**Powered lifting suit with stand: product brief**

**Who needs it**
- Exhibition and research teams who show people lifting loads that they can't carry unaided.
- The product is a full-body powered exoskeleton, worn at back, arms, legs and feet. It comes with a stand that holds it empty, ready to step into.
- Volume: 10 a year.

**What it must do**
- Carry 50 kg, 25 kg on each arm, by steel bars up to 25 mm thick. The load and the suit's weight go to the floor, not into the wearer.
- Hold that load at least 600 mm from the shoulder, arm level and straight. Raise it there from hanging in 1 s.
- Lift a foot onto a 200 mm step.
- Lift untethered, and take three steps a minute. Steady walking may use a supply line.

**Safety**
- A stop or a loss of power must not drop the load.
- The wearer can get out with no power at all.
- 48 V system, never above 60 V DC.

**Who and what it fits**
- Work boots up to 95 mm wide at the heel and 105 mm at the ball.
- A gloved hand 90 mm across.
- Waist 1,100 to 1,250 mm round over work clothes. Back lengths that differ by 60 mm.

**Limits**
- Suit and stand together: 66 kg.
- Stand: under 2.1 m of headroom, feet within 1.5 x 1.3 m.
- Dry halls, level floors, 10 to 35 °C. Mains and 8 bar shop air are at hand.

**Maker**
- A prototype workshop with machining, welding, sheet metal, composites, moulding, printing, sewing and electronics, in house or at regular suppliers.

# The design

**What 25 kg on each arm asks**

Each arm carries 245 N. I put the load on a hook in the forearm plate, 408 mm from the elbow and beyond the fist. Hung from the handle, it would pass through the wrist and its force sensor. With a 270 mm upper arm, the reach is 678 mm.

Level and straight, the load asks 245 x 0.678 = 166 Nm of the shoulder. The arm's own weight brings that to an estimated 182. The elbow needs 245 x 0.408 = 100 Nm, and a gas spring balances the forearm. Upright with both arms level, each hip sees 245 x (0.678 - 0.083) = 146 Nm, because the shoulder axis lies 83 mm behind the hip. Leaning forward raises this to an estimated 190.

**Legs that shorten instead of bend**

A powered knee is the obvious leg. With two links of 485 mm, shortening the leg by 200 mm puts the knee 295 mm off the load line. Suit and payload weigh about 114 kg, or 1,118 N, so rising on one leg takes about 330 Nm. That is beyond the rating of any joint drive that I want to carry.

A straight, telescoping leg takes the weight along its axis. A 50 mm air-over-oil cylinder at 7 bar gives 1,963 mm² x 0.7 MPa = 1,374 N. On one leg that leaves 256 N over suit and payload for friction in seals and bushes, which is still to be worked out; more would need 8 bar. Its stroke is 250 mm. An oil lock, shut without current, holds it.

Two aluminium tubes, 75 x 2 and 65 x 2 mm, slide on acetal bushes round the barrel. The rod pushes through a foot that floats 1.5 mm each way, so the bushes take the side load. An acetal key stops the shank from turning. The price is that the wearer can't kneel.

**One drive for six joints**

Shoulder lift, elbow and hip swing need large, slow torque. A cylinder on a 60 mm lever loses at the shoulder: over 150° of travel its arm shrinks to 60 x cos 75° = 16 mm at both ends, and at the upper one the load would still ask about 8 kN.

I use a frameless 1.7 Nm motor behind a strain wave gear that passes 0.75 of the torque:

- Shoulder and hip, ratio 160: 1.7 x 160 x 0.75 = 204 Nm, rated 200, at 130 deg/s.
- Elbow, ratio 120: 153 Nm, rated 150, at 175 deg/s.

The flat gear set bears 151 Nm on average, which suits the elbow. Shoulder and hip take the long set, good for 281 Nm and 22 mm longer. A 2.5 Nm brake on the rotor holds 400 Nm at shoulder and hip. At the elbow it would hold 300, so there the gear's peak of 233 Nm is the limit.

The output runs in a crossed roller bearing of 70 mm bore. With the arm swung out, about 180 Nm tilts its 78 mm roller circle, equal to 2 x 180 / 0.078 = 4.6 kN. On one foot the hip's takes 859 N at 234 mm and the lifted leg's 129 N at 486 mm: 264 Nm, or 6.8 kN. Life under these loads is to be worked out and tested.

**A shoulder with one motor and two bolts**

Powering the shoulder's other two axes would add four drives. Gear, motor, brake and bearing alone weigh 1.6 kg each, so that is over 6 kg before housings. I leave side swing and turn to the wearer and lock them with sprung 14 mm bolts every 20°.

At 80° out, load and arm put about 215 Nm on the swing. At 56 mm radius that is 3.8 kN on a bolt rated 10 kN. The bolts draw back only while the arm is unloaded.

The arm plates hang about 400 mm from the middle, outside the leg valve covers, which end at 374 mm. The swing pivot lies in the arm's own plane, so a hanging load puts almost no moment on it.

The hip's side swing is also passive. On one foot, back, arms and payload (859 N at 178 mm) and the lifted leg (129 N at about 430 mm) lean on a 12 mm stop dowel at 36 mm radius: about 5.8 kN, or 51 MPa of shear.

**Plates, pins and the back**

A load on a swung-out arm bends the links across their thickness. The arm and hip plates are 15 mm 7075, and the brackets on the shoulder and hip outputs 20 mm. The upper arm sees about 100 MPa beside its windows. A 10 mm plate would see 2.25 times that and bend 3.4 times as far.

The shoulder's pivot pins are 20 mm 42CrMo4 steel with a 10 mm bore. About 200 Nm bends them at 275 MPa.

The back is a 4 mm plate between two 30 x 30 x 5 mm box uprights and two 20 mm beams. It also carries the battery, air tank and electronics.

**Getting a person in and out**

The hand goes through a 102 mm sleeve and pulls straight out. The sleeve rolls in a drum that pitches about the grip, because the shoulder axis lies behind and below the wearer's own. The boot stands in a heel cup, 98 mm wide at the heel and 110 at the ball, on four load cells. The belt closes from 1,060 to 1,280 mm. The shoulder yokes move up in three steps of 25 mm.

A stop button under each thumb and one on the back stop the arms at once. The legs stay powered until both feet are down, 1.5 s at most. With no current, a valve on the front of each thigh lets that leg down by hand.

**Shapes for ten suits a year**

Ten sets don't carry moulds or dies. Covers, cages and grips are sintered PA12; most covers have 2 mm roofs and screw pillars inside. Flat links are cut from plate, then bored and reamed where drives and dowels sit. Housings, pins and plugs are turned. Motors, gears, bearings, cylinders, valves and safety parts are bought.

**Current, air and cables**

Six drives draw 84 A at their rating and 126 A at their peak. The 48 V, 10 Ah battery gives 108 A, so the computer limits the sum. A chopper burns returned energy from 57 V. Charging stops at 54.6 V.

A small compressor and a 0.8 litre tank feed the legs, and a shop hose plugs in below the pack. One 12 mm loom runs to each arm and one of 10 mm to each leg. They branch at plug-in junctions, so a limb comes off without cutting wires.

**The stand**

Slotted 40 x 40 mm profile needs little more than sawing, corner brackets and screws. The suit hangs by a strap about 300 mm from the post, while the feet reach 660 mm, so its weight stays well inside the base.

**Assembly and service**

Each drive is built and closed as a unit, then screwed to its plate. The back is built first. Each leg goes onto its pelvis pin from behind, and each arm is pushed up onto the pin of its swing link. Small hatches open the pack, and one on each upper arm reaches the driver board's programming pads.

**Check against the brief**

- **Payload 50 kg:** not shown yet. On two feet the drives have an estimated 9% to spare at the shoulder and 5% at the hip when leaning, too little until weights and gear losses are measured; a shortfall needs stronger motors. On one foot with both arms level, one hip would need 2 x 146 = 292 Nm upright, above its 200 Nm rating, and about 380 leaning, above its 360 Nm peak. The wearer therefore has to walk upright, with the load held close. Even on two feet, a load at full reach tips the suit forward over its passive ankles, so the wearer has to set the hips back to balance it. The computer works out the balance from drive torque, load cells and lean, keeps arms and hips from moving the centre of gravity of suit, wearer and load off the soles, and lifts no foot until the load is close; its limits are to be tested on a slack overhead line. Structure and bearings are to be tested under load.
- **Weight to the floor:** it runs there through the legs, but the passive ankles leave any imbalance to the wearer. His effort is to be worked out; too much calls for powered ankles.
- **Bars to 25 mm:** met in size; the hook's mouth is 29 mm. With the upper arm raised to 135° and the elbow at 118°, it tips 73° past upright, far beyond its 25° undercut, so an 8 mm ball-lock pin through two horns closes it. A helper pushes the pin in once the bar lies in the hook. The load would bend it with 245 x 0.029 / 4 = 1.8 Nm, under 40 MPa. In case a pin is forgotten, the computer lets a loaded hook tip no more than 20° past upright, and no more than 20° behind plumb, which an arm drawn back would pass when the wearer leans forward.
- **Reach 600 mm:** met in length, 678 mm; holding the load there hangs on the shoulder's 9%.
- **Raise in 1 s:** 90° takes 0.7 s at full speed; to be tested with the load, starting 20° out, where the drum clears the thigh.
- **200 mm step:** met, 250 mm of stroke.
- **Three untethered steps a minute:** about five estimated; to be tested. Lifting at the drives' rating takes 84 A of the battery's 108 A.
- **No drop on stop or power loss:** brakes, bolts and oil locks all set without current; to be tested. Balance stays with the wearer, with the hips locked; if tests show that he can't keep it at full reach, the overhead line must stay. With power lost in mid-step, the reserve battery feeds the computer and the lifted leg's valve and oil lock until its foot is down, 1.5 s at most. That takes about 50 W of its 72 W.
- **Exit without power:** missed, because the suit can't stand by itself. Hand valves, open sleeves and buckles let the wearer out, which is to be tested with wearers. Left empty, the suit would topple on its ankles, so it needs a fold-out prop behind it, whose length, spread and lock are still to be worked out. A load held out in front would still tip it forward onto the wearer, so helpers must pull the pins and lift that off the hooks before the straps open.
- **48 V, under 60 V:** open. The chopper starts at 57 V, but two shoulders lowering at full speed return up to 2 x 182 x 2.27 x 0.75 = 620 W before motor losses, against its 600 W, and the hips add more. It must grow, or the computer slow them.
- **Boot, glove, waist and back length:** met, at 98 and 110 mm, 102 mm, 1,060 to 1,280 mm, and 75 mm.
- **66 kg:** missed. The back at 15.6, arms at 2 x 11.0 and legs at 2 x 13.2 make 64 kg, and the stand adds about 12. Saving 10 kg has no cheap cure, so I have to ask the buyer whether 66 kg may count for the suit alone. Even that would leave only 2 kg for the prop.
- **Stand:** met, 1,902 mm high with the strap, on 1,320 x 1,120 mm.
- **10 to 35 °C:** the motors' heat under their covers at 35 °C is still to be worked out; if it is too much, the brakes must take long holds.
- **Ten a year:** met; no piece needs a mould or die of its own, though the shoulder beam takes a drilling jig.

Other weak spots are mine too. The suit is about 1.06 m wide across the shoulder covers. The link lengths are fixed. A nearly straight, hanging arm brings the hand drum against the thigh, so an idle arm rests 20° out.

The model below doesn't have the prop yet. Release waits for it, for the chopper, for the sums and tests still open above and for the buyer's answer on weight.

design.py (build123d, millimetres) builds the pieces and their assembly, and ends with product, the parts list, where each made piece names the folder of its shop programs. Its other words: bodies: what moves as one, the first standing still; joins: how the copies of a body hold; joints: a tree, each at 0 in the pose drawn; stops: copies that meet at the end of a range; loops: pins that close a linkage; couples: gears, screws, belts and cables; springs: their two ends; cables: drawn only; order: each copy with the way it comes from, and how far; show: about six seconds of the product at work; yearly: how many are made in a year; spec: the ratings, loads, sizes and flows of such a product; drives: what moves each axis; tools: tool points with their payload. Part 1 of 6:

FILE: design.py
"""Torso coordinates: origin between the hips, x to the back, y to the wearer's right, z up the spine.
Link coordinates: origin on the link's axis of swing, X down the link, Y forward, Z to the wearer's right.
Drive coordinates: origin on the output face, Z along the axis toward the motor."""

import math
from collections import defaultdict
from functools import cache
from types import SimpleNamespace

from build123d import *


LEFT, RIGHT = -1, 1
SIDES = {LEFT: "left", RIGHT: "right"}

HIPS_AT, YAW, ROLL, LEAN = (-205, 25, 1047), 13, 4, 28
POSE = {
    LEFT: {"shoulder swing": 0, "shoulder lift": 67, "elbow": 19, "hip side swing": 8, "hip swing": 25.5},
    RIGHT: {"shoulder swing": 0, "shoulder lift": 62, "elbow": 8, "hip side swing": -1, "hip swing": 17},
}
# Travel of each axis
RANGES = {"shoulder swing": (-30, 90), "shoulder turn": (-30, 90), "shoulder lift": (-15, 135), "elbow": (0, 118), "wrist pitch": (-30, 30), "grip roll": (-30, 30),
          "hip side swing": (-5, 20), "hip swing": (-15, 90), "hip turn": (-15, 15), "leg slide": (0, 250), "ankle pitch": (-20, 20), "ankle roll": (-20, 20)}

# Metric coarse threads, ISO 273 medium clearance holes, screw heads (across, high, key)
PITCH = {3: 0.5, 4: 0.7, 5: 0.8, 6: 1, 8: 1.25}
CLEAR = {3: 3.4, 4: 4.5, 5: 5.5, 6: 6.6, 8: 9}
CAP_HEAD = {3: (5.5, 3, 2.5), 4: (7, 4, 3), 5: (8.5, 5, 4), 6: (10, 6, 5), 8: (13, 8, 6)}
BUTTON_HEAD = {3: (5.7, 1.65, 2), 4: (7.6, 2.2, 2.5), 5: (9.5, 2.75, 3), 6: (10.5, 3.3, 4), 8: (14, 4.4, 5)}
SUNK_HEAD = {4: (8.96, 2.48, 2.5), 5: (11.2, 3.1, 3), 8: (17.92, 4.96, 5)}
TAPPING_D, TAPPING_PILOT, COUNTERBORE = 3.5, 2.8, (11, 6.4)  # the counterbore is that of DIN 974 for M6
EDGE = 0.4  # lead-in chamfer of turned pieces
REAM = 0.03  # a dowel's hole is reamed so much under its size to grip, or over it to slide
WALL = 2  # sintered covers
PLATE, BRACKET_T = 15, 20  # link plates, and the brackets on the outputs of shoulder and hip; the payload bends both across their thickness

# Stand: 40 x 40 profile with 8 mm slots for M8 slot nuts
PROFILE, SLOT_W, SLOT_LIP, SLOT_ROOM, CORE_W, CORE_BORE = 40, 8.2, 3, 21, 10.4, 6.8
PROFILE_WEB, PROFILE_VOID = 1.3, (11.7, 18.5)  # the economy section, 1.25 kg a metre
STAND_H, BEAM_L, BASE_L, BASE_LEG_L, CROSS_FOOT_L = 1900, 720, 1240, 500, 260
BRACE_LEG, BRACE_FLOOR, BRACE_SEAT = 200, 10, 14
GUSSET, GUSSET_W, GUSSET_T, GUSSET_HOLE = 40, 36, 6, 23
SPARE_BOLTS = {"post": (315, 500), "base": (-400,)}  # screws parked in the front slots: heights on the post, x on the base beam
STRAP_W, STRAP_T, STRAP_WRAPS = 25, 2, (-345, -258)
SHACKLE_L, SHACKLE_W, SHACKLE_D = 145, 28, 8

# Joint drive, one diameter for shoulder lift, elbow and hip swing
DRIVE_D, SPIGOT_D, PILOT_D = 116, 92, 25
# Ratio, rated and peak torque in N m, deg/s. The motor gives 1.7 N m at 14 A and 3500 rpm; the drivers allow 19 A (2.3 N m) in the arms and 25 A (3 N m) at the hips; the gear passes 0.75 of it.
# The elbow's flat set bears 151 N m on average and 233 at its peak, the long one of shoulder and hip 281 and 484.
GEARS = {"shoulder lift": (160, 200, 275, 130), "elbow": (120, 150, 205, 175), "hip swing": (160, 200, 360, 130)}
LONG_CUP, LONG_SPLINE_Z = 22, 43  # the long set is so much longer, which moves all behind it; the seat of its circular spline
MOUNT_Z = 2  # the plate that carries the drive lies from here to MOUNT_Z + PLATE
ROLLER_BORE, ROLLER_D, ROLLER_Z = 70, 86, (4, 12)  # crossed roller bearing 70 x 86 x 8
ROLLER_PRESS, NIP = 0.02, 0.03  # both rings are pressed in; the flange is faced to suit the measured inner ring, so that the screws close this gap and clamp it
RING_NUT, NUT_Z, NUT_RELIEF, NUT_SLOT, ROLLER_LIP = (88, 1), (12, 17), (11.5, 13.5), (5, 1.5), 80.5  # M88 x 1 holds the outer ring; the slot for its key; bore of both shoulders
CLAMP_D, CLAMP_T, CUP_BOSS = 76, 5.5, 53  # the clamp disc's rim lies 2.5 under the cup's diaphragm
CUP_ROOM, CUP_ROOM_Z = 91, 19  # the gear's maker asks for 86 round the cup
SPLINE_D, SPLINE_Z, CUP_D, CUP_Z, CUP_BORE, WAVE_Z = 110, (31, 41), 81.4, (19, 23), 30, (32, 41)  # flat strain wave set, size 32
STATOR_D, STATOR_BORE, STATOR_Z, ROTOR_BORE, ROTOR_Z = 85, 60, (47, 75), 52, (51, 71)
FRONT_BEARING, FRONT_BEARING_Z, REAR_BEARING, REAR_BEARING_Z = (15, 24, 5), 44.5, (12, 21, 5), 76  # 6802 and 6801
# The rear bearing locates the rotor, between the shaft's shoulder and a circlip and between brake and housing. The front one floats on a wave spring, which takes up the tolerances
WAVE_SPRING, CIRCLIP, CIRCLIP_GROOVE = (20, 23.7, 1.5), (11.5, 15.5, 1), 1.3  # bore, outside, height as fitted
BRAKE_D, BRAKE_Z, BRAKE_GAP, BRAKE_SHIM = 44, (57.8, 62, REAR_BEARING_Z), 0.2, (14.1, 20, 0.5)  # the disc is bonded against a shim, picked from the measured shaft and brake to give this air gap
SPLIT_Z, MOTOR_FLANGE_Z, MOTOR_BACK_Z, MAGNET_Z, BOARD_Z, CAP_Z = 35.5, (44, 48), 79, (83.5, 86), 89, 102
BOARD_D, BOARD_T, ROD_D, ROD_Z = 86, 1.6, 4, (5, MAGNET_Z[1] - 2)
WAVE_SEAT, BRAKE_SEAT, FLAT, HUB_SEAT, HUB_Z = 12, 14, 0.8, 16, (ROTOR_Z[0], BRAKE_Z[0] - BRAKE_SHIM[2])  # the hub's seat is knurled
DOWEL_R, LEAD_HOLE, BOARD_TURN = 30, (30, 14, 9), -90  # the board is turned so that its plugs look along X, where each cover has room
BUFFER_R, BUFFER_D, BUFFER_L, BUFFER_PIN, BUFFER_EAR = 60, 22, 10, 12, 11
OVERRUN = {"shoulder lift": 1.5, "elbow": 2.5, "hip swing": 2}  # from a range's end to its buffer
CAP_NOSE, CAP_NOSE_Z, CAP_WAY = [(20, -46), (52, -42), (84, -22), (84, 22), (52, 42), (20, 46)], 81.6, (70, 22, 24)  # hood over the elbow's plugs; x, length and width of the leads' way under it
VENT, VENT_ANGLES = (4, 26, 70), [way * a for way in (-1, 1) for a in (*range(78, 133, 9), 166, 175.5)]  # width, height and z of the cooling slots round a motor
JUNCTION, JUNCTION_BOLTS = (24, 44, 20), [(0, -14), (0, 14)]  # where a limb's loom branches
HUB_R, RING_D, RING_W = 38, 80, 7
CAP_PLUG = (55, 16, 22)  # blanking plug over the elbow motor's socket: x, hole, head


def polar(radius, angle):
    return radius * math.cos(math.radians(angle)), radius * math.sin(math.radians(angle))


def circle_of(pcd, count, first=0):
    return [polar(pcd / 2, first + 360 / count * k) for k in range(count)]


CASE_BOLTS, CUP_BOLTS, OUTPUT_BOLTS, BOARD_POSTS = circle_of(100, 12, 15), circle_of(41, 11, 180), circle_of(60, 6, 30), circle_of(36, 3)
CAP_BOLTS, POST_HOLES = [polar(53, a) for a in (60, 150, -150, -60)], circle_of(36, 3, BOARD_TURN)
TIE_BOLTS, TIE_DEPTH, CASE_DOWEL, CASE_DOWEL_D = circle_of(100, 2, 90), 10, polar(50, 180), 4  # two screws hold a drive together off its link, and a dowel clocks its rings and the link
SPLINE_SLOT = (4.5, CASE_DOWEL_D + REAM)  # the dowel's radial slot in the circular spline: length, width

# Turned pieces: the first z, then (diameter, up to z) along the outside and along the bore
TURNED = {
    "output flange": (-4, [(PILOT_D - 0.03, 0), (CLAMP_D, ROLLER_Z[0]), (ROLLER_BORE + ROLLER_PRESS, ROLLER_Z[1] - NIP), (CUP_BORE - 0.03, CUP_Z[1] - 1)], []),
    "clamp disc": (ROLLER_Z[1], [(CLAMP_D, ROLLER_Z[1] + CLAMP_T), (CUP_BOSS, CUP_Z[0])], [(CUP_BORE + 0.05, CUP_Z[0])]),
    "bearing nut": (NUT_Z[0], [(RING_NUT[0], NUT_Z[1])], [(ROLLER_LIP, NUT_Z[1])]),
    **{name: (MOUNT_Z, [(SPIGOT_D - 0.04, MOUNT_Z + PLATE), (DRIVE_D, top)],
              [(ROLLER_LIP, ROLLER_Z[0]), (ROLLER_D - ROLLER_PRESS, NUT_RELIEF[0]), (RING_NUT[0], CUP_ROOM_Z), (CUP_ROOM, spline), (SPLINE_D + 0.04, top)])
       for name, spline, top in (("gear housing", SPLINE_Z[0], SPLIT_Z), ("shoulder gear housing", LONG_SPLINE_Z, SPLIT_Z + LONG_CUP))},
    "middle plate": (SPLIT_Z + 0.5, [(DRIVE_D, MOTOR_FLANGE_Z[0]), (STATOR_D, 46), (30, FRONT_BEARING_Z + FRONT_BEARING[2])],
                     [(SPLINE_D + 0.04, SPLINE_Z[1]), (86, 42), (WAVE_SPRING[0], FRONT_BEARING_Z - WAVE_SPRING[2]), (FRONT_BEARING[1] + 0.02, FRONT_BEARING_Z + FRONT_BEARING[2])]),
    "motor housing": (MOTOR_FLANGE_Z[0], [(DRIVE_D, MOTOR_FLANGE_Z[1]), (91, MOTOR_BACK_Z), (28, 82.5)],
                      [(STATOR_D + 0.04, STATOR_Z[1]), (81, REAR_BEARING_Z), (REAR_BEARING[1] + 0.03, REAR_BEARING_Z + REAR_BEARING[2]), (19, 82.5)]),
    "rotor shaft": (WAVE_Z[0], [(WAVE_SEAT - 0.03, WAVE_Z[1]), (FRONT_BEARING[0] + 0.01, FRONT_BEARING_Z + FRONT_BEARING[2]), (17.5, HUB_Z[0]), (HUB_SEAT + 0.04, HUB_Z[1]), (BRAKE_SEAT, REAR_BEARING_Z),
                                (REAR_BEARING[0] + 0.01, MAGNET_Z[0]), (7.96, MAGNET_Z[1])], [(5, MAGNET_Z[1])]),
    "rotor hub": (HUB_Z[0] - 1.5, [(55, ROTOR_Z[0]), (ROTOR_BORE - 0.04, ROTOR_Z[1])], [(34, HUB_Z[0]), (HUB_SEAT, HUB_Z[1]), (47, ROTOR_Z[1])]),
}

# Passive pivot: a pin pressed into one link, two flanged bushes in the other, a disc spring for friction, a dowel in an arc slot
# spring and washer: bore, outside, thickness, the spring's height as fitted; bolts and dowels: along the pin and across it, in the block's end face
# plate and fixing: the link plate on that face, and its screws; rim: the end washer's, which centres the spring
SHOULDER = SimpleNamespace(prefix="", pin=20, seat=20, head=28, bush=24, flange=32, bush_l=16, high=40, wide=42, long=38, spring=(20.4, 40, 1.5, 1.95), washer=(20.1, 35, 1), cap=42, cap_t=6, rim=0,
                           screw=6, thread=13, bolts=[(along, across) for along in (-12, 12) for across in (-14, 14)], dowels=[(0, -12), (0, 12)], plate=BRACKET_T, fixing="Screw M6x30")
HIP = SimpleNamespace(prefix="hip ", pin=30, seat=40, head=34, bush=35, flange=42, bush_l=20, high=50, wide=56, long=50, spring=(31, 63, 1.8, 2.4), washer=(30.1, 47, 1), cap=67, cap_t=6, rim=1,
                      screw=8, thread=17, bolts=[(along, across) for along in (-16, 16) for across in (-18, 18)], dowels=[(0, -20), (0, 20)], plate=PLATE, fixing="Button screw M8x30")
# The hip's turn has no weight to hold: the same pin runs in dry, PTFE-lined bushes, and a light spring only takes up its end play
TURN = SimpleNamespace(**vars(HIP) | dict(prefix="turn ", bush=34, bush_l=16, long=44, spring=(30.5, 46.5, 0.6, 0.85), cap=48, cap_t=7.5, rim=0, plate=BRACKET_T, fixing="Button screw M8x35"))
BUSH_FLANGE, PIN_HEAD_T, PIN_BORE, HIP_PIN_BORE, BLOCK_DOWEL_DEPTH = 2, 3, (10, 46), (22, 78), 12
PIN_PILOT = 2  # a pin enters its end washer so far, which centres the washer and its scale ring
PRESS = 0.07  # of pins and bushes in their seats; a bush's bore closes by half of its play on the pin
# A stop dowel: its distance from the pin, its sizes, and how far it reaches into its slot. The hip's inner stop carries the suit while the other foot is lifted
STOP, SIDE_STOP, STOP_PLAY = SimpleNamespace(r=26, d=8, long=30, reach=4.5), SimpleNamespace(r=36, d=12, long=32, reach=8), 0.4
READER, READER_GAP, READER_BOLTS, SCALE_T, SWING_READER = (10, 19, 10), 0.5, [(0, -6), (0, 6)], 2, 135  # angle sensor: it reads a magnetic ring on the end washer
for kind in (SHOULDER, HIP, TURN):
    kind.stack = kind.high + 2 * BUSH_FLANGE
    kind.cap_z = kind.stack + kind.washer[2] + kind.spring[3]
    kind.journal = HIP.journal if kind is TURN else kind.cap_z + PIN_PILOT
    kind.reader = kind.cap / 2 + SCALE_T + READER_GAP + READER[0] / 2
    rim = [(kind.spring[1] + 0.4, 0)] if kind.rim else []
    TURNED[kind.prefix + "end washer"] = (-kind.rim, [(kind.cap, kind.cap_t)], [*rim, (kind.pin - 0.07, kind.journal - kind.cap_z), (CLEAR[8], kind.cap_t)])
for kind in (SHOULDER, HIP):
    TURNED |= {
        kind.prefix + "pivot pin": (-kind.seat - PIN_HEAD_T, [(kind.head, -kind.seat), (kind.pin + PRESS, -0.5), (kind.pin - 0.1, kind.journal)], []),
        kind.prefix + "pivot bush": (0, [(kind.flange, BUSH_FLANGE), (kind.bush + PRESS, kind.bush_l)], [(kind.pin, kind.bush_l)]),
    }

# Locks of the shoulder's swing and turn: two sprung bolts on the swing link drop into rows of holes, in the beam and in a sector of the shoulder block
# The payload on a straight arm asks up to 215 N m of either, which is 3.8 kN at the bolt
LOCK, LOCK_R, LOCK_BOLT, LOCK_PLAY, LOCK_REACH, LOCK_STROKE, LOCK_STEP = (44, 54, 40), 56, 14, 0.25, 7, 8, 20
LOCK_ANGLES = {"shoulder swing": range(0, 90, LOCK_STEP), "shoulder turn": range(-LOCK_STEP, 90, LOCK_STEP)}
LOCK_SCREWS, LOCK_DOWELS, LOCK_DOWEL = [(x, y) for x in (-13, 13) for y in (-10, 14)], [(-12, 2), (12, 2)], (8, 16, 9)  # the dowels take the shear: diameter, length, depth in the link
SECTOR_R, SECTOR_T = LOCK_R + 12, 8

# Back frame and harness, in torso coordinates
BACK_X, BACK_T, BEAM_T = 126, 4, 20  # rear face of the back plate
BACK_PLATE = [(104, -32), (104, 60), (150, 95), (150, 125), (138, 140), (138, 345), (150, 355), (150, 388), (100, 415), (30, 442)]
UPRIGHT, UPRIGHT_WALL, UPRIGHT_Y, UPRIGHT_Z = 30, 5, 85, (-40, 415)
FRONT_X = BACK_X - BACK_T - UPRIGHT
ARM_Y = 400  # the arms hang outside the hip drives and the valve covers
HIP_PIVOT_Y, SHOULDER_PIVOT = 178, (ARM_Y, 320)  # the arm swings about its own plane, so that a load hangs plumb
SHOULDER_BEAM_Z, PELVIS_HALF, PELVIS_BOSS, PELVIS_SLOT = (294, 346), 28, 52, (140, 32)
FRAME_BOLTS_Z = (-15, 15, 305, 335)
BELT_Z, BELT_T, BELT_HALF, BELT_R, BELT_FRONT, BELT_BOLTS_Z = (-32, 58), 6, 190, 50, -90, (0, 42)
PAD_Z, PAD_HALF, PAD_T = (75, 345), 112, 20
YOKE_W, YOKE_T, YOKE_R, YOKE_BOLTS_Z = 30, 8, 45, (365, 390)
YOKE_HOLES_Z, YOKE_BAND = range(290, 391, 25), (16, 0.6)  # the yokes are set up to 75 higher for a long back
YOKE_PATH = [(FRONT_X - YOKE_T / 2, YOKE_HOLES_Z[0] - 12), (FRONT_X - YOKE_T / 2, 425), (10, 492), (-78, 492)]
YOKE_END, YOKE_STRAP_BOLTS = 92, (12, 32)
SHOULDER_STRAP, LAP_SEAM = (38, 240, 2), 60
BUCKLE_L, BUCKLE_BAR, LAP_TAIL = 52, 12, 140  # each lap strap turns round its buckle's bar; the tails let the belt out from 1060 to 1280
POD, POD_X, POD_FLOOR_T = (62, 76, 34), 14, 2  # the wearer's key and brake release stand on the left yoke's tip, in reach of either hand: sizes, and its middle along the bar
POD_SWITCHES, POD_BOLTS = {"Key switch": (POD_X + 8, -20), "Release button": (POD_X + 8, 20)}, [(POD_X - 20, y) for y in (-28, 28)]
LUG_EYE, LUG_T, LUG_BOLTS_Z = (76, 425), 10, (410, 430)
LUG_SPINE, LUG_KNEE_Z, SPINE_BOLTS_Z = 24, 385, (302, 338)  # the lug's spine runs down behind the back pad, and is screwed to the shoulder beam
LOOP_D, LOOP_WALL, LOOP_W, LOOP_R, LOOP_LEG, LOOP_TOP, LOOP_KINK, LOOP_Y = 20, 1.2, 77, 23, 180, 102, 12, 252
OUTRIGGER_W, OUTRIGGER_T, OUTRIGGER_TILT, OUTRIGGER_BEND, OUTRIGGER_R, OUTRIGGER_L, LOOP_AT = 40, 8, 5, 75, 24, 108, 55
TURNED["loop foot"] = (0, [(30, 5), (LOOP_D - 2 * LOOP_WALL - 0.2, 30)], [])

# Back pack: side outlines (x, z) at its full depth and at its flanks
PACK_HALF, PACK_FLANK = 95, 135
PACK_MIDDLE = [(100, 36), (140, 36), (206, 78), (298, 262), (303, 343), (205, 395), (100, 395)]
PACK_SIDE = [(100, 72), (136, 72), (180, 100), (262, 264), (266, 334), (196, 382), (100, 382)]
PACK_EARS = [(y, z) for y in (-143, 143) for z in (110, 375)]
PACK_WINDOW = [(172, 318), (196, 288), (238, 300), (246, 330), (200, 364), (178, 356)]
HATCH, HATCH_BOLTS, HATCH_WINDOW, HATCH_PAD = (60, 38, 2), [(x, y) for x in (-24, 24) for y in (-13, 13)], (36, 24), 2  # on the facets beside the stop button
BACK_CAGE_D = 16
BACK_CAGE = {"peak": (231, 62, 508), "brow": (142, 74, 490), "crown": (314, 50, 440), "knee": (186, 78, 437), "waist": (198, 74, 458), "side": (270, 84, 420)}
BACK_CAGE_FEET = {"front foot": (5, 0.36, 84), "rear foot": (4, 0.14, 66)}  # edge of PACK_MIDDLE, how far along it, y
FOOT_BOSS = (21, 15)

# Equipment in the pack (depth, width, height, y and z of its middle)
# The battery's 26 cells of 21700 lie along its depth in rows of six and five at 22.5 pitch; its inserts stand at the ends of the short rows, its protection board over the top one
BATTERY, COMPRESSOR, CONTACTOR = (80, 150, 120, 0, 164), (66, 150, 62, 0, 258), (40, 110, 40, 0, 80)
CHOPPER, RESERVE, SAFETY = (26, 100, 34, -72, 365), (26, 38, 34, 0, 365), (26, 100, 34, 72, 365)
EQUIPMENT_BOLTS = {BATTERY: [(y, z) for y in (-63, 63) for z in (-26, 13)], COMPRESSOR: [(y, z) for y in (-55, 55) for z in (-20, 20)], CONTACTOR: [(-45, 0), (45, 0)],
                   CHOPPER: [(-40, 0), (40, 0)], RESERVE: [(-11, 0), (11, 0)], SAFETY: [(-40, 0), (40, 0)]}
BACK_WINDOWS = [(0, 165, 104, 120), (0, 258, 88, 46), (0, 22, 130, 84), (-39, 318, 52, 52), (39, 318, 52, 52), (-118, 218, 20, 90), (118, 218, 20, 90), (-50, 398, 56, 24), (50, 398, 56, 24)]  # y, z, width, height
TANK_D, TANK_L, TANK_AT, TANK_FEET, TANK_PORTS, DECK_PORT = 76, 220, (192, 334), (42, 330), (180, 96, 298), (163, 277, 12)
DECK_T, DECK_R, DECK_H, DECK_HALF, DECK_FLANGE, DECK_Z = 2, 2, 86, 82, 28, (150, 286)
DECK_BOLTS = [(y, z) for y in (-104, 104) for z in (160, 277)]
LIMB_PLUGS = {"arm": 42, "leg": 23}  # y of the bus sockets at the power board's lower edge
FUSE_BLOCK, FUSE_BLOCK_Z, FUSE_BLOCK_BOLTS = (100, 36, 24), 180, [(-40, 0), (40, 0)]
LOOM_PORTS, AIR_PORT_Y, GROMMET = {"arm": (190, 176), "leg": (163, 128)}, 78, (12.4, 17)  # x and z in the pack's flanks; bore and hole
LEAD_PORTS = {"shoulder": (222, 268), "hip": (138, 140)}  # for the leads of lock and angle sensors
POWER_BOARD, POWER_BOARD_Z, POWER_POSTS, POST_H = (136, 76), 242, [(y, z) for y in (-62, 62) for z in (-32, 32)], 10
COMPUTER, MANIFOLD, SIDE_UNIT_AT = (48, 90, 22), (44, 90, 28), (163, 222)
SIDE_UNIT_BOLTS = (-35, 35)
PANEL_Y, PANEL_D = 56, 16  # charge socket beside the stop button
TANK_OUTLET, MANIFOLD_PORT_Z = (-70, -20), 20  # y and way of the tank's rear port; the manifold's, over its middle
INLET_X, INLET_BRACKET, INLET_BOLTS = 176, (48, 5), (-14, 14)  # the shop hose plugs in from below, on a plate under the pelvis beam

# Arm
SHOULDER_AT = (83, 240)
TURN_OFFSET, TURN_DISC, LINK_LOW = BRACKET_T + SHOULDER.long, 34, -32  # the turn's axis lies so far inboard of the swing's; the swing link's underside
SHOULDER_TOP, SHANK_TOP = CAP_Z + LONG_CUP, 81
UPPER_ARM_L, FOREARM_L, FOREARM_TOP = 270, 436, 50
# The hook lies beyond the wearer's fist. Both its walls are undercut, so that a bar of up to 28 stays in with the forearm plumb or upright
HOOK_AT, HOOK_MOUTH, HOOK_UNDERCUT = (408, 20), 29, 25
HOOK_FLOOR = HOOK_MOUTH + 2 * (FOREARM_TOP - HOOK_AT[1]) * math.tan(math.radians(HOOK_UNDERCUT))
# A ball-lock pin through two horns closes the mouth, since the raised arm can tip the hook over: diameter, grip and height of the pin; top of the horns, width of the inner one
HOOK_PIN, HORN_TOP, HORN_W = (8, 55, 57), 66, 12.4
HOOK_SIDES = (HOOK_AT[0] - HOOK_MOUTH / 2, HOOK_AT[0] + HOOK_MOUTH / 2)
HOOK = [(HOOK_SIDES[0] - HORN_W, FOREARM_TOP, 2.5), (HOOK_SIDES[0] - HORN_W, HORN_TOP, 3), (HOOK_SIDES[0], HORN_TOP, 3), (HOOK_SIDES[0], FOREARM_TOP, 6),
        *((HOOK_AT[0] + way * HOOK_FLOOR / 2, HOOK_AT[1], HOOK_MOUTH / 2) for way in (-1, 1)), (HOOK_SIDES[1], FOREARM_TOP, 6), (HOOK_SIDES[1], HORN_TOP, 3)]
SHOULDER_BOX = [(-62, -26), (-26, -62), (92, -62), (120, -44), (120, 24), (95, 62), (-26, 62), (-62, 26)]
UPPER_ARM_SHANK = [(100, -44), (UPPER_ARM_L - 20, -40), (UPPER_ARM_L - 20, 22), (100, 22)]
SERVICE_PLATE, SERVICE_WINDOW, SERVICE_BOLTS = (30, 48, 3, -3), (22, 24), [(0, -19), (0, 19)]
BREATHER_AT, BREATHER_D, ARM_JUNCTION = (25, 16), 6, (112, -8)
ARM_PORTS = {"in": ((84, -62, 71 + LONG_CUP), (0, -1, 0)), "out": ((107.5, 43, 71 + LONG_CUP), (38, 25, 0))}  # on the cover, and the way out
FOREARM = [(0, 18), (64, 18, 8), (112, 50, 20), (322, FOREARM_TOP, 6), (326, 69, 6), (364, 69, 6), (368, FOREARM_TOP, 6), *HOOK, (FOREARM_L, HORN_TOP, 4), (FOREARM_L, 0, 12),
           (320, -22, 15), (298, -55, 8), (242, -55, 8), (200, -22, 20), (64, -18), (0, -18)]
FOREARM_WINDOWS = [[(114, -7), (176, -9), (172, 38), (118, 38)], [(188, -10), (206, -12), (251, -50), (251, 41), (194, 41), (190, 22)], [(259, 26), (322, 26), (322, 41), (259, 41)],
                   [(279, -36), (297, -36), (313, -14), (388, 1), (382, 19), (295, 19), (295, 8), (279, 8)]]
UPPER_ARM_WINDOWS = [[(68, -40), (100, -30), (100, 10), (86, 42), (58, 44), (70, 14)], [(124, -24), (180, -22), (180, 2), (124, 2)]]
HOLDER_AT, HOLDER, HOLDER_SLANT, HOLDER_BOLTS = (92, 86), (36, 18, 20), -14, [(86, 22), (105, 35)]  # sleeve in which the loom parts into two leads: length, thickness of its arm, diameter
FOREARM_COVER = [(68, 46), (122, 56), (262, 46), (304, 24), (290, -76), (222, -66), (206, -29), (84, -9)]
FOREARM_COVER_H, FOREARM_COVER_BOLTS = 42, [(100, 18), (182, 34), (270, -14)]
HAND_LOOP_D, HAND_LOOP_R, HAND_LOOP_TAIL = 16, 24, (111, -24)  # the tightest bend that the solid bar bears
HAND_LOOP = [(248, 17), (372, 17), (372, -45), (228, -45), (100, -22)]
HAND_LOOP_BOLTS = [(x, y) for x in (260, 284) for y in (HAND_LOOP[0][1], HAND_LOOP[2][1])] + [HAND_LOOP_TAIL]
LEVER_R, LEVER_ANGLE, LEVER_W, SPRING_ANCHOR, SPRING_Z, SPRING_EYE = 58, -135, 18, (52, -64), -25, (18, 9, 8)  # gas spring that balances the forearm
DRUM_AT, DRUM_X, DRUM_D, DRUM_RIBS, SLEEVE_D = (50, -134), (230, 306), 118, 3, 106  # Y and Z of its axis; from, to
SLEEVE_BORE = 102  # a gloved hand passes, and pulls straight out
DRUM_L = DRUM_X[1] - DRUM_X[0]
# The sleeve runs dry on two PTFE strips; a felt ring between them only keeps it from spinning, with 0.1 N m. Bore, outside, width
GUIDE_STRIP, GUIDE_STRIPS_Z, FELT, FELT_Z = (SLEEVE_D + 0.1, SLEEVE_D + 3.1, 4), (-9, -61), (SLEEVE_D - 0.4, SLEEVE_D + 4, 4), -43
SLEEVE_RING, RING_GROOVE = (SLEEVE_D - 1.6, SLEEVE_D + 5, 1.2), 1.3  # spiral retaining ring behind the drum
GRIP_Z, GRIP_D, GRIP_HALF, GRIP_BORE, PRONG, COLLAR_D, COLLAR_L = 39, 30, 67, 16.2, (24, 9), 118, 14  # on the sleeve's axis, 116 clear between its prongs
SADDLE_T, SADDLE_HALF, SADDLE_BOLTS = 7, 22, [middle + a for middle in (90, 270) for a in (-16, 16)]  # the grip's two saddles on the collar, in degrees
# The drum pitches about the middle of the grip, so that it follows the wearer's forearm; its pivot stands on the force sensor
SENSOR, SENSOR_AT, SENSOR_BOLTS = (36, 16), (DRUM_X[1] + GRIP_Z, DRUM_AT[0]), [(x, y) for x in (-12, 12) for y in (-12, 12)]
WRIST_FLANGE, WRIST_EYE, DRUM_ARM_W = (46, 6), 48, 40
WRIST = SimpleNamespace(prefix="wrist ", stack=14, washer=SHOULDER.washer, spring=(20.4, 36.6, 0.5, 0.7), cap_t=SHOULDER.cap_t)
WRIST.cap_z = WRIST.stack + WRIST.washer[2] + WRIST.spring[3]
WRIST_STOP = SimpleNamespace(r=17, d=6, long=12, reach=6)
TURNED |= {
    "wrist pivot": (-WRIST_FLANGE[1], [(WRIST_FLANGE[0], 0), (SHOULDER.pin - 0.1, WRIST.cap_z + PIN_PILOT)], []),
    "wrist sleeve": (-DRUM_L - 5, [(SLEEVE_D, 0), (COLLAR_D, COLLAR_L)], [(SLEEVE_BORE, COLLAR_L)]),
    "long spring post": (0, [(16, MOUNT_Z - SPRING_Z - SPRING_EYE[2] / 2), (SPRING_EYE[1] - 0.1, MOUNT_Z - SPRING_Z + SPRING_EYE[2] / 2 + 0.4)], [(6.2, MOUNT_Z - SPRING_Z + SPRING_EYE[2] / 2 + 0.4)]),
    "short spring post": (0, [(16, -PLATE - SPRING_Z - SPRING_EYE[2] / 2), (SPRING_EYE[1] - 0.1, -PLATE - SPRING_Z + SPRING_EYE[2] / 2 + 0.4)], [(6.2, -PLATE - SPRING_Z + SPRING_EYE[2] / 2 + 0.4)]),
}
PIVOT_X, HIP_PIVOT_X = (BACK_X + BEAM_T + kind.stack / 2 for kind in (SHOULDER, HIP))  # middle of the blocks behind the beams
CARRIER_PAD = (SHOULDER_AT[1] - (SHOULDER_PIVOT[1] + LINK_LOW - SHOULDER.stack / 2), SHOULDER_AT[0] - PIVOT_X)

# Leg: stations run down its own axis from a point LEG_DROP below the hip and LEG_OFFSET before it
HIP_Y, LEG_DROP, LEG_OFFSET, STROKE = HIP_PIVOT_Y + HIP.long - MOUNT_Z, 11, 50, RANGES["leg slide"][1]
HIP_ROOT, HIP_JUNCTION_X = 70, 86  # the hip plate's width on its block
HEAD_X, CYLINDER_X, OUTER_X, INNER_X, COLLAR_X, PLUG_X, ANKLE_X = 113, (157, 522), (119, 535), (434, 933), (497, 562), (785, 913, 939), 960
OUTER_TUBE, INNER_TUBE, CYLINDER_D, CYLINDER_BORE, PISTON_ROD = (75, 2), (65, 2), 55, 50, 25  # the inner tube passes 3 clear of the barrel; the hollow rod holds the oil lock
HEAD_SPIGOT, PLUG_SPIGOT, GUIDE_D, GUIDE_SEAT, CUFF_SEAT = 70.5, 60.5, 88, 71, 77  # the spigots enter the drawn tubes' bores
CYLINDER_PILOT, HEAD_WAIST, BYPASS_X, BYPASS_HOLE = 3, (56, 25, 37), 170, 10.5  # the barrel is centred in the leg head; the head's waist: diameter, from, to; the oil lock's hand release
# The rod pushes through a foot that floats 1.5 each way in the shank plug, so that the guide bushes take all side load; the plug's screws reach into its groove and lift the shank
ROD_FOOT, ROD_FOOT_END, ROD_FOOT_GROOVE, ROD_FLOAT, FOOT_WASHER, TOMMY_HOLE = 20, 932.5, (12, 5.3), 1.5, (10, 20, 1.5), (6, 48)
CYLINDER_BOLTS, PORT_X, PORT_ANGLES, G18 = circle_of(44, 4, 45), 174, (155, 205), (9.73, 0.907)  # G1/8 ports, below the screws' ends; the lead of transducer and oil lock leaves between them
CYLINDER_THREAD, HEAD_SINK, BUSH_PIN_X = 10, 7.5, INNER_X[0] + 10  # three set screws in the inner tube stand in the upper guide bush, as pins
TUBE_BOLT_ANGLES, TOP_BOLTS_X, BOTTOM_BOLTS_X, PLUG_BOLTS_X, TUBE_HOLE = (0, 120, 240), 128, 522, 925, 5.1
# A flat key keeps the shank from turning. Its head lies on the outer tube, in a window of the collar, and the cage's ring shuts it in. Station; length and width of tongue and head
KEY_X, KEY, KEY_HEAD, KEY_CORNER, KEY_R, KEY_HEIGHTS = 516, (30, 10), (30, 16), 3, 37.3, (6.1, -7.6)
CAGE_RINGS = ((TOP_BOLTS_X, OUTER_TUBE[0] + 0.6, 48.5), (BOTTOM_BOLTS_X, GUIDE_D + 0.6, 54))  # station, bore, radius under the screw heads
BELLOWS_D, BELLOWS_ROOT, BELLOWS_FOLDS, BELLOWS_WALL, CUFF, CUFF_BORE, CUFF_WALL = 82, 70, 25, 1.2, 15, 63.7, 3
CUFF_CLAMP = (9, 0.8)  # width and thickness of the bands on both cuffs
BELLOWS_X = (COLLAR_X[1] - CUFF, PLUG_BOLTS_X - 6)
HIP_BUSH_X, HIP_BUSH, HIP_CABLES = 125, (14, 24, 22), ((-4.5, 11), (6.5, 7))  # in the hip cover's tail: its sizes, and the place and bore for each cable
THIGH_CAGE_D = (19, 15)
THIGH_CAGE = {  # X, Y forward, Z on both sides
    "top side": (124, -4, 48), "top rear": (124, -34, 39), "brow": (170, 44, 25), "cheek": (226, 44, 27), "upper boss": (176, -21, 49), "lower boss": (262, 4, 50),
    "front": (302, 45, 25), "side": (308, 2, 51), "rear": (308, -44, 34), "shin": (380, 41, 28), "calf side": (366, -42, 45), "calf": (412, -73, 26),
    "low front": (506, 38, 28), "low side": (506, 4, 50), "low rear": (510, -50, 27)}
THIGH_RAILS = [("top side", "brow", "cheek", "front", "shin", "low front"), ("top side", "top rear", "upper boss", "rear", "calf", "low rear", "low side", "low front")]
THIGH_BRACES = [("cheek", "top rear"), ("upper boss", "lower boss", "side", "shin"), ("cheek", "lower boss"), ("side", "rear", "calf side", "low side"), ("calf side", "calf"), ("shin", "low side")]
THIGH_TIES = ("brow", "front", "rear", "calf", "low rear")
CAGE_SEAM, CAGE_PEG = 324, (6, 8)  # two halves that fit the sintering room
VALVE_Z, VALVE_PLATE_T, VALVE_COVER_H = 61, 4, 36
VALVE_BOSSES = [THIGH_CAGE["upper boss"], THIGH_CAGE["lower boss"], (228, 41, 25)]
VALVE_COVER = [(217, 49), (290, 56), (290, 12), (166, -124), (115, -77)]
VALVE_BOX_AT, VALVE_BOX, VALVE_SLANT = (106, -128), 62, 49
VALVE, VALVE_AT, VALVE_DRIVER = (96, 30, 26), (195, -36), (46, 46, 24)
VALVE_COVER_BOLTS, VALVE_PORTS, VALVE_LEAD_HOLE = [(274, 38), (252, -18), (178, -97)], [(-40, -8), (-40, 8)], (136, -78, CLEAR[5])  # the ports are in the valve's underside
HEAD_L = CYLINDER_X[0] - HEAD_X + CYLINDER_PILOT
TURNED |= {
    "leg head": (0, [(OUTER_TUBE[0], OUTER_X[0] - HEAD_X), (HEAD_SPIGOT, HEAD_L)], [(HIP.pin, HIP.seat), (HIP.head + 1, HEAD_L - CYLINDER_PILOT), (CYLINDER_D + 0.1, HEAD_L)]),
    "guide collar": (COLLAR_X[0], [(GUIDE_D, OUTER_X[1]), (82, BELLOWS_X[0]), (CUFF_SEAT, COLLAR_X[1])], [(OUTER_TUBE[0] + 0.2, OUTER_X[1]), (GUIDE_SEAT, 555), (INNER_TUBE[0] + 2, COLLAR_X[1])]),
    "lower guide bush": (OUTER_X[1], [(GUIDE_SEAT + 0.1, 555)], [(INNER_TUBE[0] + 0.3, 555)]),
    "upper guide bush": (INNER_X[0] - 2, [(HEAD_SPIGOT, INNER_X[0] + 20)], [(PLUG_SPIGOT + 1, INNER_X[0]), (INNER_TUBE[0] - 0.1, INNER_X[0] + 20)]),
    "rod foot": (PLUG_X[0], [(PISTON_ROD, PLUG_X[0] + 34), (ROD_FOOT, ROD_FOOT_END)], []),
    "shank plug": (PLUG_X[1], [(PLUG_SPIGOT, INNER_X[1]), (86, PLUG_X[2])], []),
}
ROD_THREAD = (16, 1.5, 22)  # M16 x 1.5 of a 50 mm cylinder

# Ankle and foot: foot coordinates start on the sole under the ankle, x to the back, y outward, z up
FORK_W, FORK_GAP, FORK_CHEEK, FORK_BASE, FORK_PIN, ANKLE_PIN, CROSS_W, CROSS_PINS = 22, 24, 10, 7, 14, 10, 23.9, 20
FORK_BOLT = (FORK_GAP + FORK_CHEEK) / 2
ANKLE_SPRINGS, ANKLE_SPRING, SPRING_SEAT, SPRING_POST_H = [(x, y) for x in (-23, 23) for y in (-23, 23)], (16, 2.2, 75), 3, 10  # outside, wire, free length
SEAT_BOLTS, BINDING_T = [(0, -24), (0, 24)], 4
FOOT_Y, HEEL_X, BALL_X, HEEL_W, BALL_W, FOOT_RIM = -118, 128, -84, 98, 110, 7  # a work boot stands on the plate from its heel to past its ball
SOLE = [(-42, 40, 22), (42, 40, 22), (62, -44, 20), (HEEL_X + 2, FOOT_Y + 54, 28), (HEEL_X + 2, FOOT_Y - 54, 28), (BALL_X, FOOT_Y - 58, 22), (BALL_X, FOOT_Y + 58, 22), (-46, -44, 14)]
SOLE_WINDOW, SOLE_T, TREAD_T = [(-48, FOOT_Y + 46), (86, FOOT_Y + 40), (86, FOOT_Y - 40), (-48, FOOT_Y - 42)], 10, 5
CELLS = [(x, FOOT_Y + way * 30) for x in (-67, 106) for way in (1, -1)]  # plate and binding ride on four three-axis load cells, so that every push of the boot is felt
CELL, CELL_POCKET, CELL_BOSS, CELL_THREAD, FOOT_GAP, FOOT_PLATE_T = (22, 9), 6, 12, 4.8, 5, 4
HEEL_ROOM = [(BALL_X - 5, FOOT_Y + BALL_W / 2), (20, FOOT_Y + BALL_W / 2), (HEEL_X, FOOT_Y + HEEL_W / 2, 32), (HEEL_X, FOOT_Y - HEEL_W / 2, 32), (20, FOOT_Y - BALL_W / 2), (BALL_X - 5, FOOT_Y - BALL_W / 2)]
FOOT_HALF, HEEL_H, HEEL_WALL = BALL_W / 2 + FOOT_RIM + 2, 40, 3.5
BINDING_BOLTS = [(x, FOOT_Y + way * (FOOT_HALF - 4.5)) for x in (-36, 28, 78) for way in (-1, 1)]
STRAPS, STRAP_LUG, STRAP_ARCH, INSTEP_T = [(-58, 0), (54, -40)], 12, 70, 4  # x and lean of the straps over toes and instep; height of their screws, and of their arch over these
ANKLE_H = 2 * (FORK_BASE + FORK_PIN) + CROSS_PINS


# ---------------------------------------------------------------- shapes that many pieces use

def spot(point, z=(0, 0, 1), x=None):
    """A place at point whose z and x lie along the given ways."""
    return Location(Plane(origin=point, x_dir=x, z_dir=z))


def radial(radius, angle, z):
    """A place on a cylinder about Z, looking outward."""
    return spot((*polar(radius, angle), z), (*polar(1, angle), 0), (0, 0, 1))


def corner(before, at, after, radius):
    """Start, middle and end of the arc that rounds a corner."""
    a, b = (before - at).normalized(), (after - at).normalized()
    half, inward = math.radians(a.get_angle(b)) / 2, (a + b).normalized()
    return at + a * (radius / math.tan(half)), at + inward * (radius / math.sin(half) - radius), at + b * (radius / math.tan(half))


def joined(corners):
    edges = []
    for (a, middle, b), following in zip(corners, corners[1:]):
        if (a - b).length > 1e-6:
            edges.append(Edge.make_three_point_arc(a, middle, b))
        edges.append(Edge.make_line(b, following[0]))
    return Wire(edges)


def outline(points, radius=0):
    """A flat face through points (x, y) or (x, y, corner radius)."""
    spots = [Vector(*p[:2]) for p in points]
    radii = [p[2] if len(p) > 2 else radius for p in points]
    corners = [corner(spots[k - 1], p, spots[(k + 1) % len(spots)], r) if r else (p, p, p) for k, (p, r) in enumerate(zip(spots, radii))]
    face = Face(joined(corners + corners[:1]))
    return face if face.normal_at().Z > 0 else -face


def route(points, radius):
    """The centre line of a bent bar or tube."""
    spots = [Vector(p) for p in points]
    return joined([(spots[0],) * 3, *(corner(*three, radius) for three in zip(spots, spots[1:], spots[2:])), (spots[-1],) * 3])


def inset(points, by):
    """The corners of a polygon whose sides have moved inward."""
    spots = [Vector(*p[:2]) for p in points]
    turn = math.copysign(1, sum(a.cross(b).Z for a, b in zip(spots, spots[1:] + spots[:1])))
    normals = [Vector(0, 0, turn).cross(b - a).normalized() for a, b in zip(spots, spots[1:] + spots[:1])]
    return [tuple(p + (normals[k - 1] + n) * (by / (1 + normals[k - 1].dot(n))))[:2] for k, (p, n) in enumerate(zip(spots, normals))]


def faceted(levels, radius, wall=0, plane=Plane.XY, closed=False):
    """A body through outlines [(height, points), ...]; with wall, the room inside it, open at the first unless closed."""
    heights = [h for h, _ in levels]
    if wall:
        heights = [heights[0] + (wall if closed else -1), *heights[1:-1], heights[-1] - wall]
    wires = [plane.offset(h) * outline(inset(points, wall * 1.2), max(radius - wall, 1)).outer_wire() for h, (_, points) in zip(heights, levels)]
    return Solid.make_loft(wires, ruled=True)


def turned_outline(name):
    """Half the section of a turned piece as (radius, z), its outer corners chamfered."""
    start, outside, inside = TURNED[name]
    sides = []
    for run in (outside, inside or [(0, outside[-1][1])]):
        starts = [start] + [z for _, z in run]
        steps = [1] + [abs(a - b) for (a, _), (b, _) in zip(run, run[1:])]  # a step of a few hundredths is a short taper
        sides.append([p for (d, z), z0, step in zip(run, starts, steps) for p in ((d / 2, z0 + 0.5 * (step < 0.2)), (d / 2, z))])
    corners, points = [Vector(p) for p in sides[0] + sides[1][::-1]], []
    for k, p in enumerate(corners):
        a, b = corners[k - 1] - p, corners[(k + 1) % len(corners)] - p
        cut = min(EDGE, round(min(a.length, b.length) / 3, 1))
        points += [p + a.normalized() * cut, p + b.normalized() * cut] if p.X and cut and b.normalized().cross(a.normalized()).Z > 0.5 else [p]
    return [(round(p.X, 4), round(p.Y, 4)) for p in points]


def half_section(points):
    """A face in the XZ plane to revolve about Z, from (radius, z) or the name of a turned piece."""
    return Plane.XZ * outline(turned_outline(points) if isinstance(points, str) else points)


def ring_section(bore, d, z0, z1, edge=0.3):
    """The section of a bought ring with broken edges."""
    a, b = bore / 2, d / 2
    return half_section([(a + edge, z0), (b - edge, z0), (b, z0 + edge), (b, z1 - edge), (b - edge, z1), (a + edge, z1), (a, z1 - edge), (a, z0 + edge)])


def rod(d, z0, z1):
    return Solid.make_cylinder(d / 2, z1 - z0, Plane.XY.offset(z0))


def reamed(d, depth):
    """The room of a blind dowel hole under z = 0, with the drill's point."""
    return Solid.revolve(half_section([(0, 0), (d / 2, 0), (d / 2, -depth), (0, -depth - 0.3 * d)]), 360, Axis.Z)


def tapped(size, depth, pitch=None):
    """The room of a blind tapped hole under z = 0: the thread, and the tap drill beyond it."""
    pitch = pitch or PITCH[size]
    core, floor = (size - pitch) / 2, depth + 2 * pitch
    return Solid.revolve(half_section([(0, 0), (size / 2, 0), (size / 2, -depth), (core, -depth), (core, -floor), (0, -floor - 0.6 * core)]), 360, Axis.Z)


def arc_slot(first, last, stop=STOP):
    """The slot in which a pivot's dowel runs from one angle to the other."""
    play = math.degrees(STOP_PLAY / 2 / stop.r)
    with BuildSketch() as slot:
        SlotArc(Edge.make_circle(stop.r, start_angle=min(first, last) + play, end_angle=max(first, last) - play), stop.d + STOP_PLAY)
    return slot.sketch


def sector(r0, r1, z0, z1, middle, half):
    """Part of a ring about Z, to both sides of an angle."""
    return Rot(0, 0, middle - half) * Solid.revolve(half_section([(r0, z0), (r1, z0), (r1, z1), (r0, z1)]), 2 * half, Axis.Z)


def strut(a, b, d):
    a, b = Vector(a), Vector(b)
    return Solid.make_cylinder(d / 2, (b - a).length, Plane(a, z_dir=b - a))


def ball(at, d):
    return Solid.make_sphere(d / 2, Plane(at, z_dir=(0.3, 0.5, 0.8)))


def mirrored(piece, about=Plane.XY):
    with BuildPart() as part:
        add(mirror(piece, about, mode=Mode.PRIVATE))
    return part.part


def on(z, points):
    return [(*p[:2], z) for p in points]


BOTTOM, FLIP = (Align.CENTER, Align.CENTER, Align.MIN), Rot(180, 0, 0)

# ---------------------------------------------------------------- standard parts

@cache
def make_screw(kind, size, length):
    """ISO 4762 cap, ISO 7380 button and ISO 10642 countersunk screws."""
    d, high, key = {"cap": CAP_HEAD, "button": BUTTON_HEAD, "countersunk": SUNK_HEAD}[kind][size]
    r, tip = size / 2, 0.12 * size
    head = {"cap": [(r, 0), (d / 2, 0), (d / 2, 0.9 * high), (d / 2 - 0.1 * high, high), (0, high)],
            "button": [(r, 0), (d / 2, 0), (d / 2, 0.15 * high), (0.42 * d, 0.55 * high), (0.62 * key, high), (0, high)],
            "countersunk": [(r, -high), (d / 2, 0), (0, 0)]}[kind]
    with BuildPart() as part:
        revolve(half_section([(0, -length), (r - tip, -length), (r, tip - length), *head]), Axis.Z)
        with BuildSketch(Plane.XY.offset(head[-1][1])):
            RegularPolygon(key / 2, 6, major_radius=False)
        extrude(amount=-0.55 * high, mode=Mode.SUBTRACT)
    return part.part


@cache
def make_tapping_screw(length):
    r = TAPPING_D / 2
    with BuildPart() as part:
        revolve(half_section([(0, -length), (0.35, -length), (r, 2.8 - length), (r, 0), (3.3, 0), (3.3, 1.5), (2.25, 2.9), (0, 2.9)]), Axis.Z)
        with BuildSketch(Plane.XY.offset(2.9)):
            Rectangle(3.6, 0.9)
            Rectangle(0.9, 3.6)
        extrude(amount=-1.4, mode=Mode.SUBTRACT)
    return part.part


def make_set_screw(size, length):
    """ISO 4026; the origin is in its top face."""
    r, tip = size / 2, 0.12 * size
    with BuildPart() as part:
        revolve(half_section([(0, -length), (r - tip, -length), (r, tip - length), (r, 0), (0, 0)]), Axis.Z)
        with BuildSketch():
            RegularPolygon(size / 4, 6, major_radius=False)
        extrude(amount=-0.6 * size, mode=Mode.SUBTRACT)
    return part.part


def make_dowel(d, length):
    edge = d / 10
    with BuildPart() as part:
        revolve(half_section([(0, 0), (d / 2 - edge, 0), (d / 2, edge), (d / 2, length - edge), (d / 2 - edge, length), (0, length)]), Axis.Z)
    return part.part


def make_washer(bore, d, thick):
    with BuildPart() as part:
        Cylinder(d / 2, thick, align=BOTTOM)
        Hole(bore / 2)
    return part.part


def make_bearing_ring(sizes, outer):
    bore, d, width = sizes
    middle, race = width / 2, bore / 2 + (1.5 if outer else 1.45)
    seat, edge = (d / 2, -0.3) if outer else (bore / 2, 0.3)
    with BuildPart() as part:
        revolve(half_section([(seat, 0.3), (seat + edge, 0), (race, 0), (race, middle - 1.2), (race + 1.2, middle), (race, middle + 1.2), (race, width), (seat + edge, width), (seat, width - 0.3)]), Axis.Z)
    return part.part


def make_unit(size, holes=(), thread=4, depth=8, radius=3):
    """A bought box (length, width, height) that stands on z = 0, with tapped holes in its underside."""
    with BuildPart() as part:
        with BuildSketch():
            RectangleRounded(size[0], size[1], radius)
        extrude(amount=size[2])
        chamfer(part.edges().group_by(Axis.Z)[-1], 1.5)
        for x, y in holes:
            with Locations((x, y, 0)):
                Cylinder(thread / 2, depth, align=BOTTOM, mode=Mode.SUBTRACT)
    return part.part


# ---------------------------------------------------------------- stand

def profile_section():
    """Outline and corner voids of the slotted profile, as lists of points."""
    half, lip, room, core = PROFILE / 2, PROFILE / 2 - SLOT_LIP, SLOT_ROOM / 2, CORE_W / 2
    slot = [(half - 1.2, half), (SLOT_W / 2, half), (SLOT_W / 2, lip), (room, lip), (room, room + PROFILE_WEB), (core - PROFILE_WEB, core)]
    side = slot + [(-x, y) for x, y in slot[::-1]]
    near, far = PROFILE_VOID
    void = [(near, near), (far, near), (far, far), (near, far)]
    quarters = [lambda x, y: (x, y), lambda x, y: (-y, x), lambda x, y: (-x, -y), lambda x, y: (y, -x)]
    return [turn(*p) for turn in quarters for p in side], [[turn(*p) for p in void] for turn in quarters]


def make_profile(length):
    rim, voids = profile_section()
    with BuildPart() as part:
        with BuildSketch(Plane.YZ):
            add(outline(rim))
            for void in voids:
                add(outline(void), mode=Mode.SUBTRACT)
            Circle(CORE_BORE / 2, mode=Mode.SUBTRACT)
        extrude(amount=length / 2, both=True)
    return part.part


POST_L, BRACE_L = STAND_H - 2 * PROFILE, BRACE_LEG * math.sqrt(2) - PROFILE
BRACE_ENDS = [spot((way * BRACE_L / 2, 0, 0), (-way, 0, 1), (1, 0, way)) for way in (1, -1)]  # on each mitre, looking into the brace


def make_post():
    return make_profile(POST_L)


def make_top_beam():
    return make_profile(BEAM_L)


def make_base_beam():
    return make_profile(BASE_L)


def make_base_leg():
    return make_profile(BASE_LEG_L)


def make_cross_foot():
    return make_profile(CROSS_FOOT_L)


def make_brace():
    with BuildPart() as part:
        add(make_profile(BRACE_L + 2 * PROFILE))
        for end in BRACE_ENDS:
            split(bisect_by=Plane(end), keep=Keep.TOP)
            add(end * rod(CLEAR[8], -1, BRACE_FLOOR), mode=Mode.SUBTRACT)
            add(end * rod(BRACE_SEAT, BRACE_FLOOR, PROFILE + 5), mode=Mode.SUBTRACT)
    return part.part


def make_gusset():
    """Die-cast corner bracket: its legs lie along x and z."""
    with BuildPart() as part:
        extrude(Plane.XZ * outline([(0, 0), (GUSSET, 0), (GUSSET, GUSSET_T), (GUSSET_T, GUSSET), (0, GUSSET)]), GUSSET_W / 2, both=True)
        with Locations((GUSSET_T + GUSSET / 2, 0, GUSSET_T)):
            Box(GUSSET, GUSSET_W - 7, GUSSET, align=BOTTOM, mode=Mode.SUBTRACT)
        for place in (Pos(GUSSET_HOLE, 0, 0), spot((0, 0, GUSSET_HOLE), (1, 0, 0))):
            add(place * rod(CLEAR[8], 0, GUSSET_T), mode=Mode.SUBTRACT)
    return part.part


def make_slot_nut():
    """Lies under the slot's lips; z = 0 is the face of the profile and x runs along the slot."""
    with BuildPart() as part:
        extrude(Plane.YZ * outline([(-3.9, -2.5), (3.9, -2.5), (3.9, -SLOT_LIP), (7, -SLOT_LIP), (7, -8), (5, -10), (-5, -10), (-7, -8), (-7, -SLOT_LIP), (-3.9, -SLOT_LIP)]), 11, both=True)
        Hole(4)
    return part.part


def make_shackle():
    """Long D shackle; its pin lies along y through the origin."""
    half = (SHACKLE_W + SHACKLE_D) / 2
    with BuildPart() as part:
        path = route([(0, -half, 6), (0, -half, SHACKLE_L), (0, half, SHACKLE_L), (0, half, 6)], 4.4)
        sweep(Plane(path @ 0, z_dir=path % 0) * Face(Wire.make_circle(SHACKLE_D / 2)), path)
        for way in (-1, 1):
            add(spot((0, way * half, 0), (0, way, 0)) * rod(18, -4.5, 4.5))
        add(spot((0, 0, 0), (0, -1, 0)) * rod(8.2, 0, 30), mode=Mode.SUBTRACT)
        add(spot((0, 0, 0), (0, 1, 0)) * rod(8, 0, 30), mode=Mode.SUBTRACT)
    return part.part


def make_shackle_pin():
    half = (SHACKLE_W + SHACKLE_D) / 2 + 4.5
    with BuildPart() as part:
        revolve(half_section([(0, -half), (4, -half), (4, half), (6, half), (6, half + 6), (0, half + 6)]), Axis.Z)
    return part.part


def strap_legs():
    """For each leg of the strap, its sections from the shackle up to the beam: (middle, the way of its width)."""
    eye, under = SHACKLE * Pos(0, 0, SHACKLE_L), STAND_H - PROFILE - STRAP_T
    legs = []
    for way, x, twist in zip((-1, 1), STRAP_WRAPS, (0, 64)):
        low, top = (eye * Pos(way * (SHACKLE_D + STRAP_T) / 2, 0, 0)).position, Vector(x, 0, under + 0.5)
        legs.append([(low + (top - low) * f, Vector(*polar(1, 90 + YAW + twist * min(1, 1.6 * f)), 0)) for f in (0, 0.15, 0.3, 0.45, 0.62, 1)])
    return legs


def make_hanging_strap():
    """Lashing strap: two turns round the beam and a bight through the shackle, in the stand's coordinates."""
    eye, width = SHACKLE * Pos(0, 0, SHACKLE_L), STRAP_W - 1
    with BuildPart() as part:
        for x in STRAP_WRAPS:
            with BuildSketch(Plane.YZ.offset(x)):
                with Locations((0, STAND_H - PROFILE / 2)):
                    RectangleRounded(PROFILE + 2 * STRAP_T, PROFILE + 2 * STRAP_T, 3)
                    Rectangle(PROFILE, PROFILE, mode=Mode.SUBTRACT)
            extrude(amount=STRAP_W / 2 + 1, both=True)
        revolve(eye * (Pos((SHACKLE_D + STRAP_T) / 2, 0, 0) * Face.make_rect(STRAP_T, width)), Axis(eye.position, Plane(eye).y_dir), 180)
        for leg in strap_legs():
            planes = [Plane(leg[0][0], x_dir=Plane(eye).y_dir, z_dir=Plane(eye).z_dir)] + [Plane(at, x_dir=wide) for at, wide in leg[1:]]
            add(Solid.make_loft([plane * Wire.make_rect(width, STRAP_T) for plane in planes], ruled=True))
        low, high = strap_legs()[0][3][0], strap_legs()[0][4][0]
        add(spot(low, high - low, (0, 1, 0)) * Pos(-17, -9, 0) * Solid.make_box(34, 18, 52))  # cam buckle
    return part.part


# ---------------------------------------------------------------- joint drive

def make_output_flange():
    with BuildPart() as part:
        revolve(half_section("output flange"), Axis.Z)
        add([Pos(x, y) * rod(6, 0, ROLLER_Z[1]) for x, y in CUP_BOLTS + OUTPUT_BOLTS], mode=Mode.SUBTRACT)
        add(Pos(DOWEL_R, 0) * rod(6 - REAM, 0, ROLLER_Z[1]), mode=Mode.SUBTRACT)
        add(rod(ROD_D + 0.05, ROD_Z[0], CUP_Z[1]), mode=Mode.SUBTRACT)  # the encoder rod stops on its floor
    return part.part


def make_clamp_disc():
    """Holds the inner ring of the crossed roller bearing, under the flexspline."""
    with BuildPart() as part:
        revolve(half_section("clamp disc"), Axis.Z)
        with Locations(*CUP_BOLTS):
            Hole(CLEAR[6] / 2)
    return part.part


def make_bearing_nut():
    """Holds the outer ring."""
    wide, deep = NUT_SLOT
    with BuildPart() as part:
        revolve(half_section("bearing nut"), Axis.Z)
        with Locations((0, 0, NUT_Z[1] - deep)):
            Box(DRIVE_D, wide, deep, align=BOTTOM, mode=Mode.SUBTRACT)
    return part.part


def case_holes():
    """The holes that a ring of the drive has for its screws and its dowel."""
    return [Pos(x, y) * rod(d, 0, CAP_Z) for d, points in ((CLEAR[4], CASE_BOLTS + TIE_BOLTS), (CASE_DOWEL_D + REAM, [CASE_DOWEL])) for x, y in points]


def make_gear_housing(name="gear housing", shoulder=SPLINE_Z[0]):
    with BuildPart() as part:
        revolve(half_section(name), Axis.Z)
        with Locations(*CASE_BOLTS):
            Hole(CLEAR[4] / 2)
        with Locations(CASE_DOWEL):
            Hole((CASE_DOWEL_D - REAM) / 2)
        add([Pos(x, y, shoulder) * tapped(4, TIE_DEPTH) for x, y in TIE_BOLTS], mode=Mode.SUBTRACT)
    return part.part


def make_shoulder_gear_housing():
    return make_gear_housing("shoulder gear housing", LONG_SPLINE_Z)


def make_middle_plate():
    with BuildPart() as part:
        revolve(half_section("middle plate"), Axis.Z)
        add(case_holes(), mode=Mode.SUBTRACT)
    return part.part


def make_motor_housing():
    with BuildPart() as part:
        revolve(half_section("motor housing"), Axis.Z)
        add(case_holes(), mode=Mode.SUBTRACT)
        with Locations(*CAP_BOLTS):
            Hole(3 / 2)
        with Locations(*POST_HOLES):
            Hole(CLEAR[3] / 2)
        with Locations(LEAD_HOLE[:2]):  # motor and brake leads
            Hole(LEAD_HOLE[2] / 2)
    return part.part


SHAFT_FLATS = [(WAVE_SEAT / 2 - FLAT, WAVE_Z[0] - 1, WAVE_Z[1]), (BRAKE_SEAT / 2 - FLAT, HUB_Z[1], REAR_BEARING_Z)]  # height over the axis, from, to
CIRCLIP_Z = REAR_BEARING_Z + REAR_BEARING[2]
CIRCLIP_SEAT = (CIRCLIP_Z + CIRCLIP[2] - CIRCLIP_GROOVE, CIRCLIP_Z + CIRCLIP[2])
